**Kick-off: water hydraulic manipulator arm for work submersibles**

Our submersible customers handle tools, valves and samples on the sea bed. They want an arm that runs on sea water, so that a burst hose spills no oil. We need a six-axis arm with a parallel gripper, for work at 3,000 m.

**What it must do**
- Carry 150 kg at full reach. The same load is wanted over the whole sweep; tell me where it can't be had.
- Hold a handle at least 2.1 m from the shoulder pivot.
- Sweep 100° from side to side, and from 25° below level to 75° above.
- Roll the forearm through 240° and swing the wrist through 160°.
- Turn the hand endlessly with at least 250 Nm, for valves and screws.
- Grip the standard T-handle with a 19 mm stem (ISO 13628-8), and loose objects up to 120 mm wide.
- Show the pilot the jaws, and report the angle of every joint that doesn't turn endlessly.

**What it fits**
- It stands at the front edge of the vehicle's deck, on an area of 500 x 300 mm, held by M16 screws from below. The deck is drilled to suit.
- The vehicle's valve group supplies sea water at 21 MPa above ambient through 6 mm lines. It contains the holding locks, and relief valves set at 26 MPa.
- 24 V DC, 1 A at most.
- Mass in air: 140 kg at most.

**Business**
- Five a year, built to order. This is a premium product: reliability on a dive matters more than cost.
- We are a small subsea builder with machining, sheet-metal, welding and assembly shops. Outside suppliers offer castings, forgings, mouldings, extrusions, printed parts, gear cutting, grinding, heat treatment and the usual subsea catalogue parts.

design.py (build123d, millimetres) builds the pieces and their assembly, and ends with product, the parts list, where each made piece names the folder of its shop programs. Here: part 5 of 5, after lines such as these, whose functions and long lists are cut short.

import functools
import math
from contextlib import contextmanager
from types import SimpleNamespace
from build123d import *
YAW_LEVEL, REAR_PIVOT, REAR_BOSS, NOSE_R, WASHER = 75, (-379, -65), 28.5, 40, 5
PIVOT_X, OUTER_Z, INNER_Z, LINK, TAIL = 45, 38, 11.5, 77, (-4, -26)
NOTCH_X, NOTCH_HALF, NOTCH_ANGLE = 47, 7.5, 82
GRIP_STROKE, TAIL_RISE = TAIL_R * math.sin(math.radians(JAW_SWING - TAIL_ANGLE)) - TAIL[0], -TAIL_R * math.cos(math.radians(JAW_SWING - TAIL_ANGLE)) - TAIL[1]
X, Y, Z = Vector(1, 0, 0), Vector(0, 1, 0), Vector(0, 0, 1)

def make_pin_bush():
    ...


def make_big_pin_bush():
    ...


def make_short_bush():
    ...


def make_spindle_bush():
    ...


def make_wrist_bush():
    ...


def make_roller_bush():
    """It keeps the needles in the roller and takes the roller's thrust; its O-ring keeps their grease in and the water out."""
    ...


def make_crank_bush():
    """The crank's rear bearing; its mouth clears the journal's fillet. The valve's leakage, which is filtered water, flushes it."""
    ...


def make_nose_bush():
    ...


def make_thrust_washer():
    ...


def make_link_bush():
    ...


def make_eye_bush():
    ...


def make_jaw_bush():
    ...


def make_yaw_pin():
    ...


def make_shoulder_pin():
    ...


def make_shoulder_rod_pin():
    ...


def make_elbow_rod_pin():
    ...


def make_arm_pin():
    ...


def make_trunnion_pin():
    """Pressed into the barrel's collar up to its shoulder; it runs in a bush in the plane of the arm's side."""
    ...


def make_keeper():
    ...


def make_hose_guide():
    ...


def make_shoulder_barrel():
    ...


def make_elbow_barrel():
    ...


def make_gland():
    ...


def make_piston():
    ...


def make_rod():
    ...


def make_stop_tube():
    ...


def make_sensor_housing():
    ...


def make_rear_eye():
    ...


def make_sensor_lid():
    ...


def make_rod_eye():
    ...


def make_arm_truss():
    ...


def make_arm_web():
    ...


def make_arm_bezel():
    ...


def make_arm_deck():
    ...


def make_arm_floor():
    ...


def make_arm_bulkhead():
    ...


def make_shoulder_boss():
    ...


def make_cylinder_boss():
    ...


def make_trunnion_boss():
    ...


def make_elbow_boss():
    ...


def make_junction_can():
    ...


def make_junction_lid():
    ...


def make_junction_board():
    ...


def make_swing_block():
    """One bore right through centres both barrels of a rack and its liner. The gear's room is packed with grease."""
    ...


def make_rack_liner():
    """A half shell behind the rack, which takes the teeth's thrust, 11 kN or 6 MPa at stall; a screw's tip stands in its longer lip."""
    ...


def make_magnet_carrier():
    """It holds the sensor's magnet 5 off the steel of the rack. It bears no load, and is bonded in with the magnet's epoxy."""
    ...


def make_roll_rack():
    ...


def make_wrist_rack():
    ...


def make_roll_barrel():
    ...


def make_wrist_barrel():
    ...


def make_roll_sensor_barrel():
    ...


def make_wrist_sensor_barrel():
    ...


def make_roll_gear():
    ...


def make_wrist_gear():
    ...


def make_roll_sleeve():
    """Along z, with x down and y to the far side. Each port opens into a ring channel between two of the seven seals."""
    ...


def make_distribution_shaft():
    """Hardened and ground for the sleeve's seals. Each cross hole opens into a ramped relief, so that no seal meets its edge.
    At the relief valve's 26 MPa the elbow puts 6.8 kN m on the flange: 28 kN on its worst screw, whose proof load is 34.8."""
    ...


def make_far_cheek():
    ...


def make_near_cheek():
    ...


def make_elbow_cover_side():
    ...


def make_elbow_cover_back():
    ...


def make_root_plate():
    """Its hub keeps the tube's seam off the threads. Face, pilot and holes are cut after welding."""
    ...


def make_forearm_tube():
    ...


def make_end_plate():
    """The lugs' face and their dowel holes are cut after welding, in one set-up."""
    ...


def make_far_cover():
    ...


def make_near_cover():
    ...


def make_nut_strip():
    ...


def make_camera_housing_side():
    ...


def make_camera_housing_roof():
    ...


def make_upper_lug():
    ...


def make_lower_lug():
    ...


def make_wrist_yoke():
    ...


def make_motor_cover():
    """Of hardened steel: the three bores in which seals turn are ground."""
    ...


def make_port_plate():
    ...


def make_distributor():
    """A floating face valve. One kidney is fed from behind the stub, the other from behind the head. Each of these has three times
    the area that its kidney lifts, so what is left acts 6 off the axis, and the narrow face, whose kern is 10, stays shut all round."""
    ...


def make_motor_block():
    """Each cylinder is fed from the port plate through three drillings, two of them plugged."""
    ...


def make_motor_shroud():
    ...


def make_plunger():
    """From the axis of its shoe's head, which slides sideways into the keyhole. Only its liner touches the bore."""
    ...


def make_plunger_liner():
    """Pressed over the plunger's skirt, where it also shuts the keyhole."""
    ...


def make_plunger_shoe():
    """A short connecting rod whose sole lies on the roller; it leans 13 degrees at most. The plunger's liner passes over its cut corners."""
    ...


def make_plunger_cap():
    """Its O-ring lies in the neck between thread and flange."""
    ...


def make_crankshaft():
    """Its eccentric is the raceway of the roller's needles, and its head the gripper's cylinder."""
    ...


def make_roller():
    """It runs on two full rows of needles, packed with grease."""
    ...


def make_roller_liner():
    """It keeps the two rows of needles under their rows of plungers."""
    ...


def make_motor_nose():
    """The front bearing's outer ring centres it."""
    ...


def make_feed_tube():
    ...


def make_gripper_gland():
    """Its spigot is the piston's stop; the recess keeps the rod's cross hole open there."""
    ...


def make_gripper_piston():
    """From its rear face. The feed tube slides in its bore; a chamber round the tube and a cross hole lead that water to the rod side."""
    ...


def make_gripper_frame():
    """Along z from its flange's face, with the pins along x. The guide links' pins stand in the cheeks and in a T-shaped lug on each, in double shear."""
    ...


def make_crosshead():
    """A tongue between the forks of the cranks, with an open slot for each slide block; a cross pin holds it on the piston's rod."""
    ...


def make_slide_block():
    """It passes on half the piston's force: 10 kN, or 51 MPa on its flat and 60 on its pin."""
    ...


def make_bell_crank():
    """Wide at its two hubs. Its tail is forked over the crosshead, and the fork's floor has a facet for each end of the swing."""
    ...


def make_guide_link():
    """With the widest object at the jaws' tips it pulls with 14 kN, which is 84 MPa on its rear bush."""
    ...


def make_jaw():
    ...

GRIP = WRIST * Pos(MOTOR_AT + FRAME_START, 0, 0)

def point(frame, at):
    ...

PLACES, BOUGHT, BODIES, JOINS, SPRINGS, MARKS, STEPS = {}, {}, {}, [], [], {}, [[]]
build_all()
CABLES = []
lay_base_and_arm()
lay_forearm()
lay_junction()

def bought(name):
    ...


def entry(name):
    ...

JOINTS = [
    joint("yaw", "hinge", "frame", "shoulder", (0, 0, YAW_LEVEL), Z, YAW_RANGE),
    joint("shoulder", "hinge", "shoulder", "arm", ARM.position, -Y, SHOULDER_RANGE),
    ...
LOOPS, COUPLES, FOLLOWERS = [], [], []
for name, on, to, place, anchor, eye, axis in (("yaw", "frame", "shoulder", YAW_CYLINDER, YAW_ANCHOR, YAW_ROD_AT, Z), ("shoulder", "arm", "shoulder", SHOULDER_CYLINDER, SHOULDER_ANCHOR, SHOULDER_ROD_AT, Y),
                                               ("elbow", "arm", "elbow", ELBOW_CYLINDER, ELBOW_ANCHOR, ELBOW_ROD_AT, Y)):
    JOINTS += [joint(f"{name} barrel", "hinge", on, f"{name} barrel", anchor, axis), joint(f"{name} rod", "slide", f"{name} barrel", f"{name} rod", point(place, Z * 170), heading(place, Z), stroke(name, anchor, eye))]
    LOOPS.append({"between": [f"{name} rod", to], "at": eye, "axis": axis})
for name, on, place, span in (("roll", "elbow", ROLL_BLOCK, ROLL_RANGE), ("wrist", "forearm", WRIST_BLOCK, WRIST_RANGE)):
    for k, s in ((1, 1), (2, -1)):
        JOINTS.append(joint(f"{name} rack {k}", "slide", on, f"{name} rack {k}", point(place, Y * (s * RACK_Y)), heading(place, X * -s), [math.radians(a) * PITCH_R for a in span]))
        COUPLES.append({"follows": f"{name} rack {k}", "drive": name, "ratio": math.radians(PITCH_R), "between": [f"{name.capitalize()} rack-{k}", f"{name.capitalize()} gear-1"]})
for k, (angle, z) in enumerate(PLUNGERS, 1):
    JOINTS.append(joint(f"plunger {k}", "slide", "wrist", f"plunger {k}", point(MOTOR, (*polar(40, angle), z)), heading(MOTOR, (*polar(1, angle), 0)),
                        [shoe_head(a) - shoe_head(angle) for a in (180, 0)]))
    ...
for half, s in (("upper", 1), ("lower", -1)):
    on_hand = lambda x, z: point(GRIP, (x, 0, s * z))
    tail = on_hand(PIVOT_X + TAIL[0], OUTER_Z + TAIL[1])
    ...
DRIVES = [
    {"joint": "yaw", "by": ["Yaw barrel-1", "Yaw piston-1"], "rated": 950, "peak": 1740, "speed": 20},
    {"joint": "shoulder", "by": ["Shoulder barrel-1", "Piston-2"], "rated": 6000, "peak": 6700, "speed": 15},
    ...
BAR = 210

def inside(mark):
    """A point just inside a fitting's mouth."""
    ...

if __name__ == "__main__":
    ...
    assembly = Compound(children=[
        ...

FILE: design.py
        *[at * make_short_bush() for at in PLACES["Short bush"]],  # Short bush
        *[at * bought("Dowel 6x20") for at in PLACES["Dowel 6x20"]],  # Dowel 6x20
        *[at * bought("Screw M8x30") for at in PLACES["Screw M8x30"]],  # Screw M8x30
        PLACES["Yaw pin"][0] * make_yaw_pin(),  # Yaw pin-1
        PLACES["Set screw M6x25"][0] * bought("Set screw M6x25"),  # Set screw M6x25-1
        *[at * bought("Guide post") for at in PLACES["Guide post"]],  # Guide post
        PLACES["Hose guide"][0] * make_hose_guide(),  # Hose guide-1
        *[at * bought("Screw M8x35") for at in PLACES["Screw M8x35"]],  # Screw M8x35
        PLACES["Arm floor"][0] * make_arm_floor(),  # Arm floor-1
        *[at * make_arm_bulkhead() for at in PLACES["Arm bulkhead"]],  # Arm bulkhead
        *[at * make_arm_web() for at in PLACES["Arm web"]],  # Arm web
        *[at * make_arm_truss() for at in PLACES["Arm truss"]],  # Arm truss
        *[at * make_arm_bezel() for at in PLACES["Arm bezel"]],  # Arm bezel
        *[at * make_shoulder_boss() for at in PLACES["Shoulder boss"]],  # Shoulder boss
        *[at * make_cylinder_boss() for at in PLACES["Cylinder boss"]],  # Cylinder boss
        *[at * make_trunnion_boss() for at in PLACES["Trunnion boss"]],  # Trunnion boss
        *[at * make_elbow_boss() for at in PLACES["Elbow boss"]],  # Elbow boss
        PLACES["Arm deck"][0] * make_arm_deck(),  # Arm deck-1
        *[at * make_pin_bush() for at in PLACES["Pin bush"]],  # Pin bush
        *[at * bought("Edge guard") for at in PLACES["Edge guard"]],  # Edge guard
        *[at * bought("Grommet") for at in PLACES["Grommet"]],  # Grommet
        *[at * bought("Floor grommet") for at in PLACES["Floor grommet"]],  # Floor grommet
        PLACES["Junction can"][0] * make_junction_can(),  # Junction can-1
        *[at * bought("Board spacer") for at in PLACES["Board spacer"]],  # Board spacer
        PLACES["Junction board"][0] * make_junction_board(),  # Junction board-1
        *[at * bought("Screw M3x12") for at in PLACES["Screw M3x12"]],  # Screw M3x12
        PLACES["Junction lid"][0] * make_junction_lid(),  # Junction lid-1
        PLACES["O-ring 55x2"][0] * bought("O-ring 55x2"),  # O-ring 55x2-1
        *[at * bought("Screw M4x16") for at in PLACES["Screw M4x16"]],  # Screw M4x16
        PLACES["Elbow barrel"][0] * make_elbow_barrel(),  # Elbow barrel-1
        *[at * make_piston() for at in PLACES["Piston"]],  # Piston
        *[at * bought("Guide ring 52x55x6") for at in PLACES["Guide ring 52x55x6"]],  # Guide ring 52x55x6
        *[at * bought("U-cup 45x55") for at in PLACES["U-cup 45x55"]],  # U-cup 45x55
        *[at * bought("O-ring 23x2") for at in PLACES["O-ring 23x2"]],  # O-ring 23x2
        *[at * make_rod() for at in PLACES["Rod"]],  # Rod
        *[at * make_gland() for at in PLACES["Gland"]],  # Gland
        *[at * bought("U-cup 36x46") for at in PLACES["U-cup 36x46"]],  # U-cup 36x46
        *[at * bought("Guide ring 36x39x6") for at in PLACES["Guide ring 36x39x6"]],  # Guide ring 36x39x6
        *[at * bought("O-ring 36x2") for at in PLACES["O-ring 36x2"]],  # O-ring 36x2
        *[at * bought("O-ring 51x2.5") for at in PLACES["O-ring 51x2.5"]],  # O-ring 51x2.5
        *[at * make_rod_eye() for at in PLACES["Rod eye"]],  # Rod eye
        *[at * bought("Lock nut") for at in PLACES["Lock nut"]],  # Lock nut
        *[at * bought("Rod washer") for at in PLACES["Rod washer"]],  # Rod washer
        *[at * make_sensor_housing() for at in PLACES["Sensor housing"]],  # Sensor housing
        *[at * bought("O-ring 60x2") for at in PLACES["O-ring 60x2"]],  # O-ring 60x2
        *[at * bought("Cylinder sensor 294") for at in PLACES["Cylinder sensor 294"]],  # Cylinder sensor 294
        *[at * bought("Angled connector") for at in PLACES["Angled connector"]],  # Angled connector
        PLACES["Sensor lid"][0] * make_sensor_lid(),  # Sensor lid-1
        *[at * bought("O-ring 43x2") for at in PLACES["O-ring 43x2"]],  # O-ring 43x2
        *[at * bought("Screw M5x16") for at in PLACES["Screw M5x16"]],  # Screw M5x16
        *[at * make_trunnion_pin() for at in PLACES["Trunnion pin"]],  # Trunnion pin
        *[at * make_keeper() for at in PLACES["Keeper"]],  # Keeper
        *[at * bought("Button screw M5x12") for at in PLACES["Button screw M5x12"]],  # Button screw M5x12
        PLACES["Shoulder barrel"][0] * make_shoulder_barrel(),  # Shoulder barrel-1
        PLACES["Stop tube"][0] * make_stop_tube(),  # Stop tube-1
        PLACES["Rear eye"][0] * make_rear_eye(),  # Rear eye-1
        *[at * make_big_pin_bush() for at in PLACES["Big pin bush"]],  # Big pin bush
        *[at * make_arm_pin() for at in PLACES["Arm pin"]],  # Arm pin
        *[at * bought("Set screw M6x10") for at in PLACES["Set screw M6x10"]],  # Set screw M6x10
        PLACES["Shoulder pin"][0] * make_shoulder_pin(),  # Shoulder pin-1
        PLACES["Shoulder rod pin"][0] * make_shoulder_rod_pin(),  # Shoulder rod pin-1
        PLACES["Set screw M6x12"][0] * bought("Set screw M6x12"),  # Set screw M6x12-1
        PLACES["Roll sleeve"][0] * make_roll_sleeve(),  # Roll sleeve-1
        *[at * make_spindle_bush() for at in PLACES["Spindle bush"]],  # Spindle bush
        *[at * bought("Slipper seal 56x63.5") for at in PLACES["Slipper seal 56x63.5"]],  # Slipper seal 56x63.5
        PLACES["Distribution shaft"][0] * make_distribution_shaft(),  # Distribution shaft-1
        PLACES["Forearm tube"][0] * make_forearm_tube(),  # Forearm tube-1
        PLACES["Root plate"][0] * make_root_plate(),  # Root plate-1
        PLACES["End plate"][0] * make_end_plate(),  # End plate-1
        *[at * bought("Screw M10x30") for at in PLACES["Screw M10x30"]],  # Screw M10x30
        PLACES["Circlip"][0] * bought("Circlip"),  # Circlip-1
        *[at * bought("Dowel 10x18") for at in PLACES["Dowel 10x18"]],  # Dowel 10x18
        *[at * make_swing_block() for at in PLACES["Swing block"]],  # Swing block
        *[at * make_roll_rack() for at in PLACES["Roll rack"]],  # Roll rack
        *[at * bought("Expander plug 9") for at in PLACES["Expander plug 9"]],  # Expander plug 9
        *[at * make_magnet_carrier() for at in PLACES["Magnet carrier"]],  # Magnet carrier
        *[at * bought("Ring magnet 13") for at in PLACES["Ring magnet 13"]],  # Ring magnet 13
        *[at * make_rack_liner() for at in PLACES["Rack liner"]],  # Rack liner
        *[at * bought("Screw M4x6") for at in PLACES["Screw M4x6"]],  # Screw M4x6
        PLACES["Roll gear"][0] * make_roll_gear(),  # Roll gear-1
        *[at * bought("Guide ring 35x38x2.5") for at in PLACES["Guide ring 35x38x2.5"]],  # Guide ring 35x38x2.5
        *[at * bought("Slipper seal 33.1x38") for at in PLACES["Slipper seal 33.1x38"]],  # Slipper seal 33.1x38
        *[at * make_roll_barrel() for at in PLACES["Roll barrel"]],  # Roll barrel
        *[at * bought("Screw M6x16") for at in PLACES["Screw M6x16"]],  # Screw M6x16
        *[at * bought("Bleed plug") for at in PLACES["Bleed plug"]],  # Bleed plug
        PLACES["Roll sensor barrel"][0] * make_roll_sensor_barrel(),  # Roll sensor barrel-1
        PLACES["Rack sensor 162"][0] * bought("Rack sensor 162"),  # Rack sensor 162-1
        *[at * bought("O-ring 11x1.5") for at in PLACES["O-ring 11x1.5"]],  # O-ring 11x1.5
        *[at * bought("Tee fitting") for at in PLACES["Tee fitting"]],  # Tee fitting
        *[at * bought("Screw M8x60") for at in PLACES["Screw M8x60"]],  # Screw M8x60
        *[at * bought("Dowel 10x20") for at in PLACES["Dowel 10x20"]],  # Dowel 10x20
        PLACES["Far cheek"][0] * make_far_cheek(),  # Far cheek-1
        *[at * bought("Countersunk screw M8x25") for at in PLACES["Countersunk screw M8x25"]],  # Countersunk screw M8x25
        PLACES["Near cheek"][0] * make_near_cheek(),  # Near cheek-1
        PLACES["Elbow rod pin"][0] * make_elbow_rod_pin(),  # Elbow rod pin-1
        PLACES["Elbow cover back"][0] * make_elbow_cover_back(),  # Elbow cover back-1
        *[at * make_elbow_cover_side() for at in PLACES["Elbow cover side"]],  # Elbow cover side
        *[at * bought("Button screw M6x25") for at in PLACES["Button screw M6x25"]],  # Button screw M6x25
        PLACES["Lower lug"][0] * make_lower_lug(),  # Lower lug-1
        PLACES["Upper lug"][0] * make_upper_lug(),  # Upper lug-1
        PLACES["Wrist bush"][0] * make_wrist_bush(),  # Wrist bush-1
        *[at * bought("Washer M10") for at in PLACES["Washer M10"]],  # Washer M10
        *[at * bought("Screw M10x25") for at in PLACES["Screw M10x25"]],  # Screw M10x25
        PLACES["Far cover"][0] * make_far_cover(),  # Far cover-1
        *[at * make_nut_strip() for at in PLACES["Nut strip"]],  # Nut strip
        PLACES["Near cover"][0] * make_near_cover(),  # Near cover-1
        PLACES["Cover grommet"][0] * bought("Cover grommet"),  # Cover grommet-1
        *[at * bought("Button screw M5x10") for at in PLACES["Button screw M5x10"]],  # Button screw M5x10
        PLACES["Motor block"][0] * make_motor_block(),  # Motor block-1
        *[at * bought("Expander plug 8") for at in PLACES["Expander plug 8"]],  # Expander plug 8
        *[at * bought("Expander plug 5") for at in PLACES["Expander plug 5"]],  # Expander plug 5
        *[at * bought("Breather") for at in PLACES["Breather"]],  # Breather
        PLACES["Crank bush"][0] * make_crank_bush(),  # Crank bush-1
        PLACES["Crankshaft"][0] * make_crankshaft(),  # Crankshaft-1
        PLACES["Thrust washer"][0] * make_thrust_washer(),  # Thrust washer-1
        PLACES["Front bearing outer ring"][0] * bought("Front bearing outer ring"),  # Front bearing outer ring-1
        PLACES["Front bearing inner ring"][0] * bought("Front bearing inner ring"),  # Front bearing inner ring-1
        PLACES["Roller"][0] * make_roller(),  # Roller-1
        PLACES["Roller liner"][0] * make_roller_liner(),  # Roller liner-1
        *[at * bought("Needle row") for at in PLACES["Needle row"]],  # Needle row
        *[at * make_roller_bush() for at in PLACES["Roller bush"]],  # Roller bush
        *[at * bought("O-ring 40x1.5") for at in PLACES["O-ring 40x1.5"]],  # O-ring 40x1.5
        *[at * bought("Dowel 8x28") for at in PLACES["Dowel 8x28"]],  # Dowel 8x28

        PLACES["Motor nose"][0] * make_motor_nose(),  # Motor nose-1
        PLACES["Nose bush"][0] * make_nose_bush(),  # Nose bush-1
        *[at * bought("Screw M6x40") for at in PLACES["Screw M6x40"]],  # Screw M6x40
        PLACES["Motor shroud"][0] * make_motor_shroud(),  # Motor shroud-1
        *[at * make_plunger() for at in PLACES["Plunger"]],  # Plunger
        *[at * make_plunger_shoe() for at in PLACES["Plunger shoe"]],  # Plunger shoe
        *[at * make_plunger_liner() for at in PLACES["Plunger liner"]],  # Plunger liner
        *[at * bought("Slipper seal 28.6x33.5") for at in PLACES["Slipper seal 28.6x33.5"]],  # Slipper seal 28.6x33.5
        *[at * bought("Plunger spring at 17") for at in PLACES["Plunger spring at 17"]],  # Plunger spring at 17
        *[at * make_plunger_cap() for at in PLACES["Plunger cap"]],  # Plunger cap
        *[at * bought("O-ring 33.5x2") for at in PLACES["O-ring 33.5x2"]],  # O-ring 33.5x2
        *[at * bought("O-ring 4x2") for at in PLACES["O-ring 4x2"]],  # O-ring 4x2
        *[at * bought("Countersunk screw M5x10") for at in PLACES["Countersunk screw M5x10"]],  # Countersunk screw M5x10
        *[at * bought("Plunger spring at 20") for at in PLACES["Plunger spring at 20"]],  # Plunger spring at 20
        *[at * bought("Plunger spring at 25") for at in PLACES["Plunger spring at 25"]],  # Plunger spring at 25
        *[at * bought("Plunger spring at 29") for at in PLACES["Plunger spring at 29"]],  # Plunger spring at 29
        *[at * bought("Plunger spring at 31") for at in PLACES["Plunger spring at 31"]],  # Plunger spring at 31
        *[at * bought("Dowel 8x24") for at in PLACES["Dowel 8x24"]],  # Dowel 8x24
        PLACES["Port plate"][0] * make_port_plate(),  # Port plate-1
        PLACES["Distributor"][0] * make_distributor(),  # Distributor-1
        *[at * bought("Slipper seal 18x22.9") for at in PLACES["Slipper seal 18x22.9"]],  # Slipper seal 18x22.9
        PLACES["Slipper seal 45.1x50"][0] * bought("Slipper seal 45.1x50"),  # Slipper seal 45.1x50-1
        PLACES["Slipper seal 13.1x18"][0] * bought("Slipper seal 13.1x18"),  # Slipper seal 13.1x18-1
        PLACES["Motor cover"][0] * make_motor_cover(),  # Motor cover-1
        PLACES["Feed tube"][0] * make_feed_tube(),  # Feed tube-1
        PLACES["Valve spring"][0] * bought("Valve spring"),  # Valve spring-1
        *[at * bought("Dowel 8x20") for at in PLACES["Dowel 8x20"]],  # Dowel 8x20
        *[at * bought("Screw M6x45") for at in PLACES["Screw M6x45"]],  # Screw M6x45
        PLACES["Wrist yoke"][0] * make_wrist_yoke(),  # Wrist yoke-1
        PLACES["Gripper piston"][0] * make_gripper_piston(),  # Gripper piston-1
        PLACES["Slipper seal 35.1x40"][0] * bought("Slipper seal 35.1x40"),  # Slipper seal 35.1x40-1
        PLACES["Guide ring 37x40x2.5"][0] * bought("Guide ring 37x40x2.5"),  # Guide ring 37x40x2.5-1
        *[at * bought("Back-up ring") for at in PLACES["Back-up ring"]],  # Back-up ring
        PLACES["O-ring 8x2"][0] * bought("O-ring 8x2"),  # O-ring 8x2-1
        PLACES["Gripper gland"][0] * make_gripper_gland(),  # Gripper gland-1
        PLACES["O-ring 37x2"][0] * bought("O-ring 37x2"),  # O-ring 37x2-1
        PLACES["Guide ring 18x21x2.5"][0] * bought("Guide ring 18x21x2.5"),  # Guide ring 18x21x2.5-1
        PLACES["Gripper frame"][0] * make_gripper_frame(),  # Gripper frame-1
        *[at * bought("Screw M10x35") for at in PLACES["Screw M10x35"]],  # Screw M10x35
        PLACES["Crosshead"][0] * make_crosshead(),  # Crosshead-1
        *[at * make_bell_crank() for at in PLACES["Bell crank"]],  # Bell crank
        *[at * make_link_bush() for at in PLACES["Link bush"]],  # Link bush
        *[at * make_slide_block() for at in PLACES["Slide block"]],  # Slide block
        *[at * bought("Dowel 8x36") for at in PLACES["Dowel 8x36"]],  # Dowel 8x36
        *[at * bought("Dowel 12x56") for at in PLACES["Dowel 12x56"]],  # Dowel 12x56
        *[at * make_guide_link() for at in PLACES["Guide link"]],  # Guide link
        *[at * make_eye_bush() for at in PLACES["Eye bush"]],  # Eye bush
        *[at * make_jaw_bush() for at in PLACES["Jaw bush"]],  # Jaw bush
        *[at * bought("Dowel 12x28") for at in PLACES["Dowel 12x28"]],  # Dowel 12x28
        *[at * make_jaw() for at in PLACES["Jaw"]],  # Jaw
        *[at * bought("Dowel 14x85") for at in PLACES["Dowel 14x85"]],  # Dowel 14x85
        *[at * make_wrist_rack() for at in PLACES["Wrist rack"]],  # Wrist rack
        PLACES["Wrist gear"][0] * make_wrist_gear(),  # Wrist gear-1
        *[at * make_wrist_barrel() for at in PLACES["Wrist barrel"]],  # Wrist barrel
        PLACES["Wrist sensor barrel"][0] * make_wrist_sensor_barrel(),  # Wrist sensor barrel-1
        PLACES["Rack sensor 124"][0] * bought("Rack sensor 124"),  # Rack sensor 124-1
        PLACES["Camera housing roof"][0] * make_camera_housing_roof(),  # Camera housing roof-1
        *[at * make_camera_housing_side() for at in PLACES["Camera housing side"]],  # Camera housing side
        PLACES["Camera"][0] * bought("Camera"),  # Camera-1
        *[at * bought("Button screw M4x6") for at in PLACES["Button screw M4x6"]],  # Button screw M4x6
    ])

    product = {
        "name": "Water hydraulic deep-sea manipulator",
        "yearly": 5,
        "pieces": {name: entry(name) for name in PLACES},
        "bodies": BODIES,
        "joins": JOINS,
        "joints": JOINTS,
        "stops": [{"joint": "grip", "at": GRIP_STROKE, "between": ["Gripper piston-1", "Gripper gland-1"]}],
        "loops": LOOPS,
        "couples": COUPLES,
        "followers": FOLLOWERS,
        "springs": SPRINGS,
        "drives": DRIVES,
        "tools": [{"on": "Gripper frame-1", "at": point(GRIP, X * (PIVOT_X + LINK + NOTCH_X)), "payload_kg": 150}],
        # Water: 21 MPa from the valve group, two lines to each of the seven drives, from the base's fittings; 6 mm hose, 400 bar.
        # 24 V DC, 1 A from the controller: base connector, trunk cable, fuse and diode of the junction board, then a cable each to the
        # sensors of J2, J3 and J4 (40 mA each, 4-20 mA back to the controller's inputs) and one through the distribution shaft to the
        # sensor of J5 and the camera (125 mA). The sensor of J1 is wired to the base connector. J6 has no sensor: the pilot turns it by rate,
        # in view of the camera. Valve drivers and the stop button, which cuts the valves' supply so that the locks close, are in the controller.
        "cables": CABLES,
        "order": STEPS[0],
        "show": [{"move": {"grip": GRIP_STROKE, "yaw": -30, "shoulder": 25, "elbow": -20}, "seconds": 1.3},
                 {"move": {"shoulder": 12, "elbow": -60, "roll": 90, "wrist": 30, "hand": 90}, "seconds": 1.4},
                 {"move": {"grip": 0}, "seconds": 0.6},
                 {"move": {"yaw": 45, "shoulder": 45, "elbow": -35, "roll": -60, "wrist": -50, "hand": 360}, "seconds": 1.8},
                 {"move": {"yaw": 0, "shoulder": 0, "elbow": 0, "roll": 0, "wrist": 0}, "seconds": 1.3}],
        "stands": False,
        "mounted": ["Lower plate-1"],
        "edge": [1, 0, NOSE_R + 2],  # the front of the vehicle's deck
        "spec": {"grams": 120000, "volts": 24,
                 "loads": [{"on": "Gripper frame-1", "newtons": 1500}, *({"in": f"{name} barrel-1", "bar": BAR} for name in ("Yaw", "Shoulder", "Elbow", "Roll", "Wrist"))],
                 "flows": [{"of": "sea water", "bar": BAR, "in": inside(f"sleeve {k}"), "out": inside(f"shaft {k}"), "bore": 3} for k in (0, 5)]},
    }
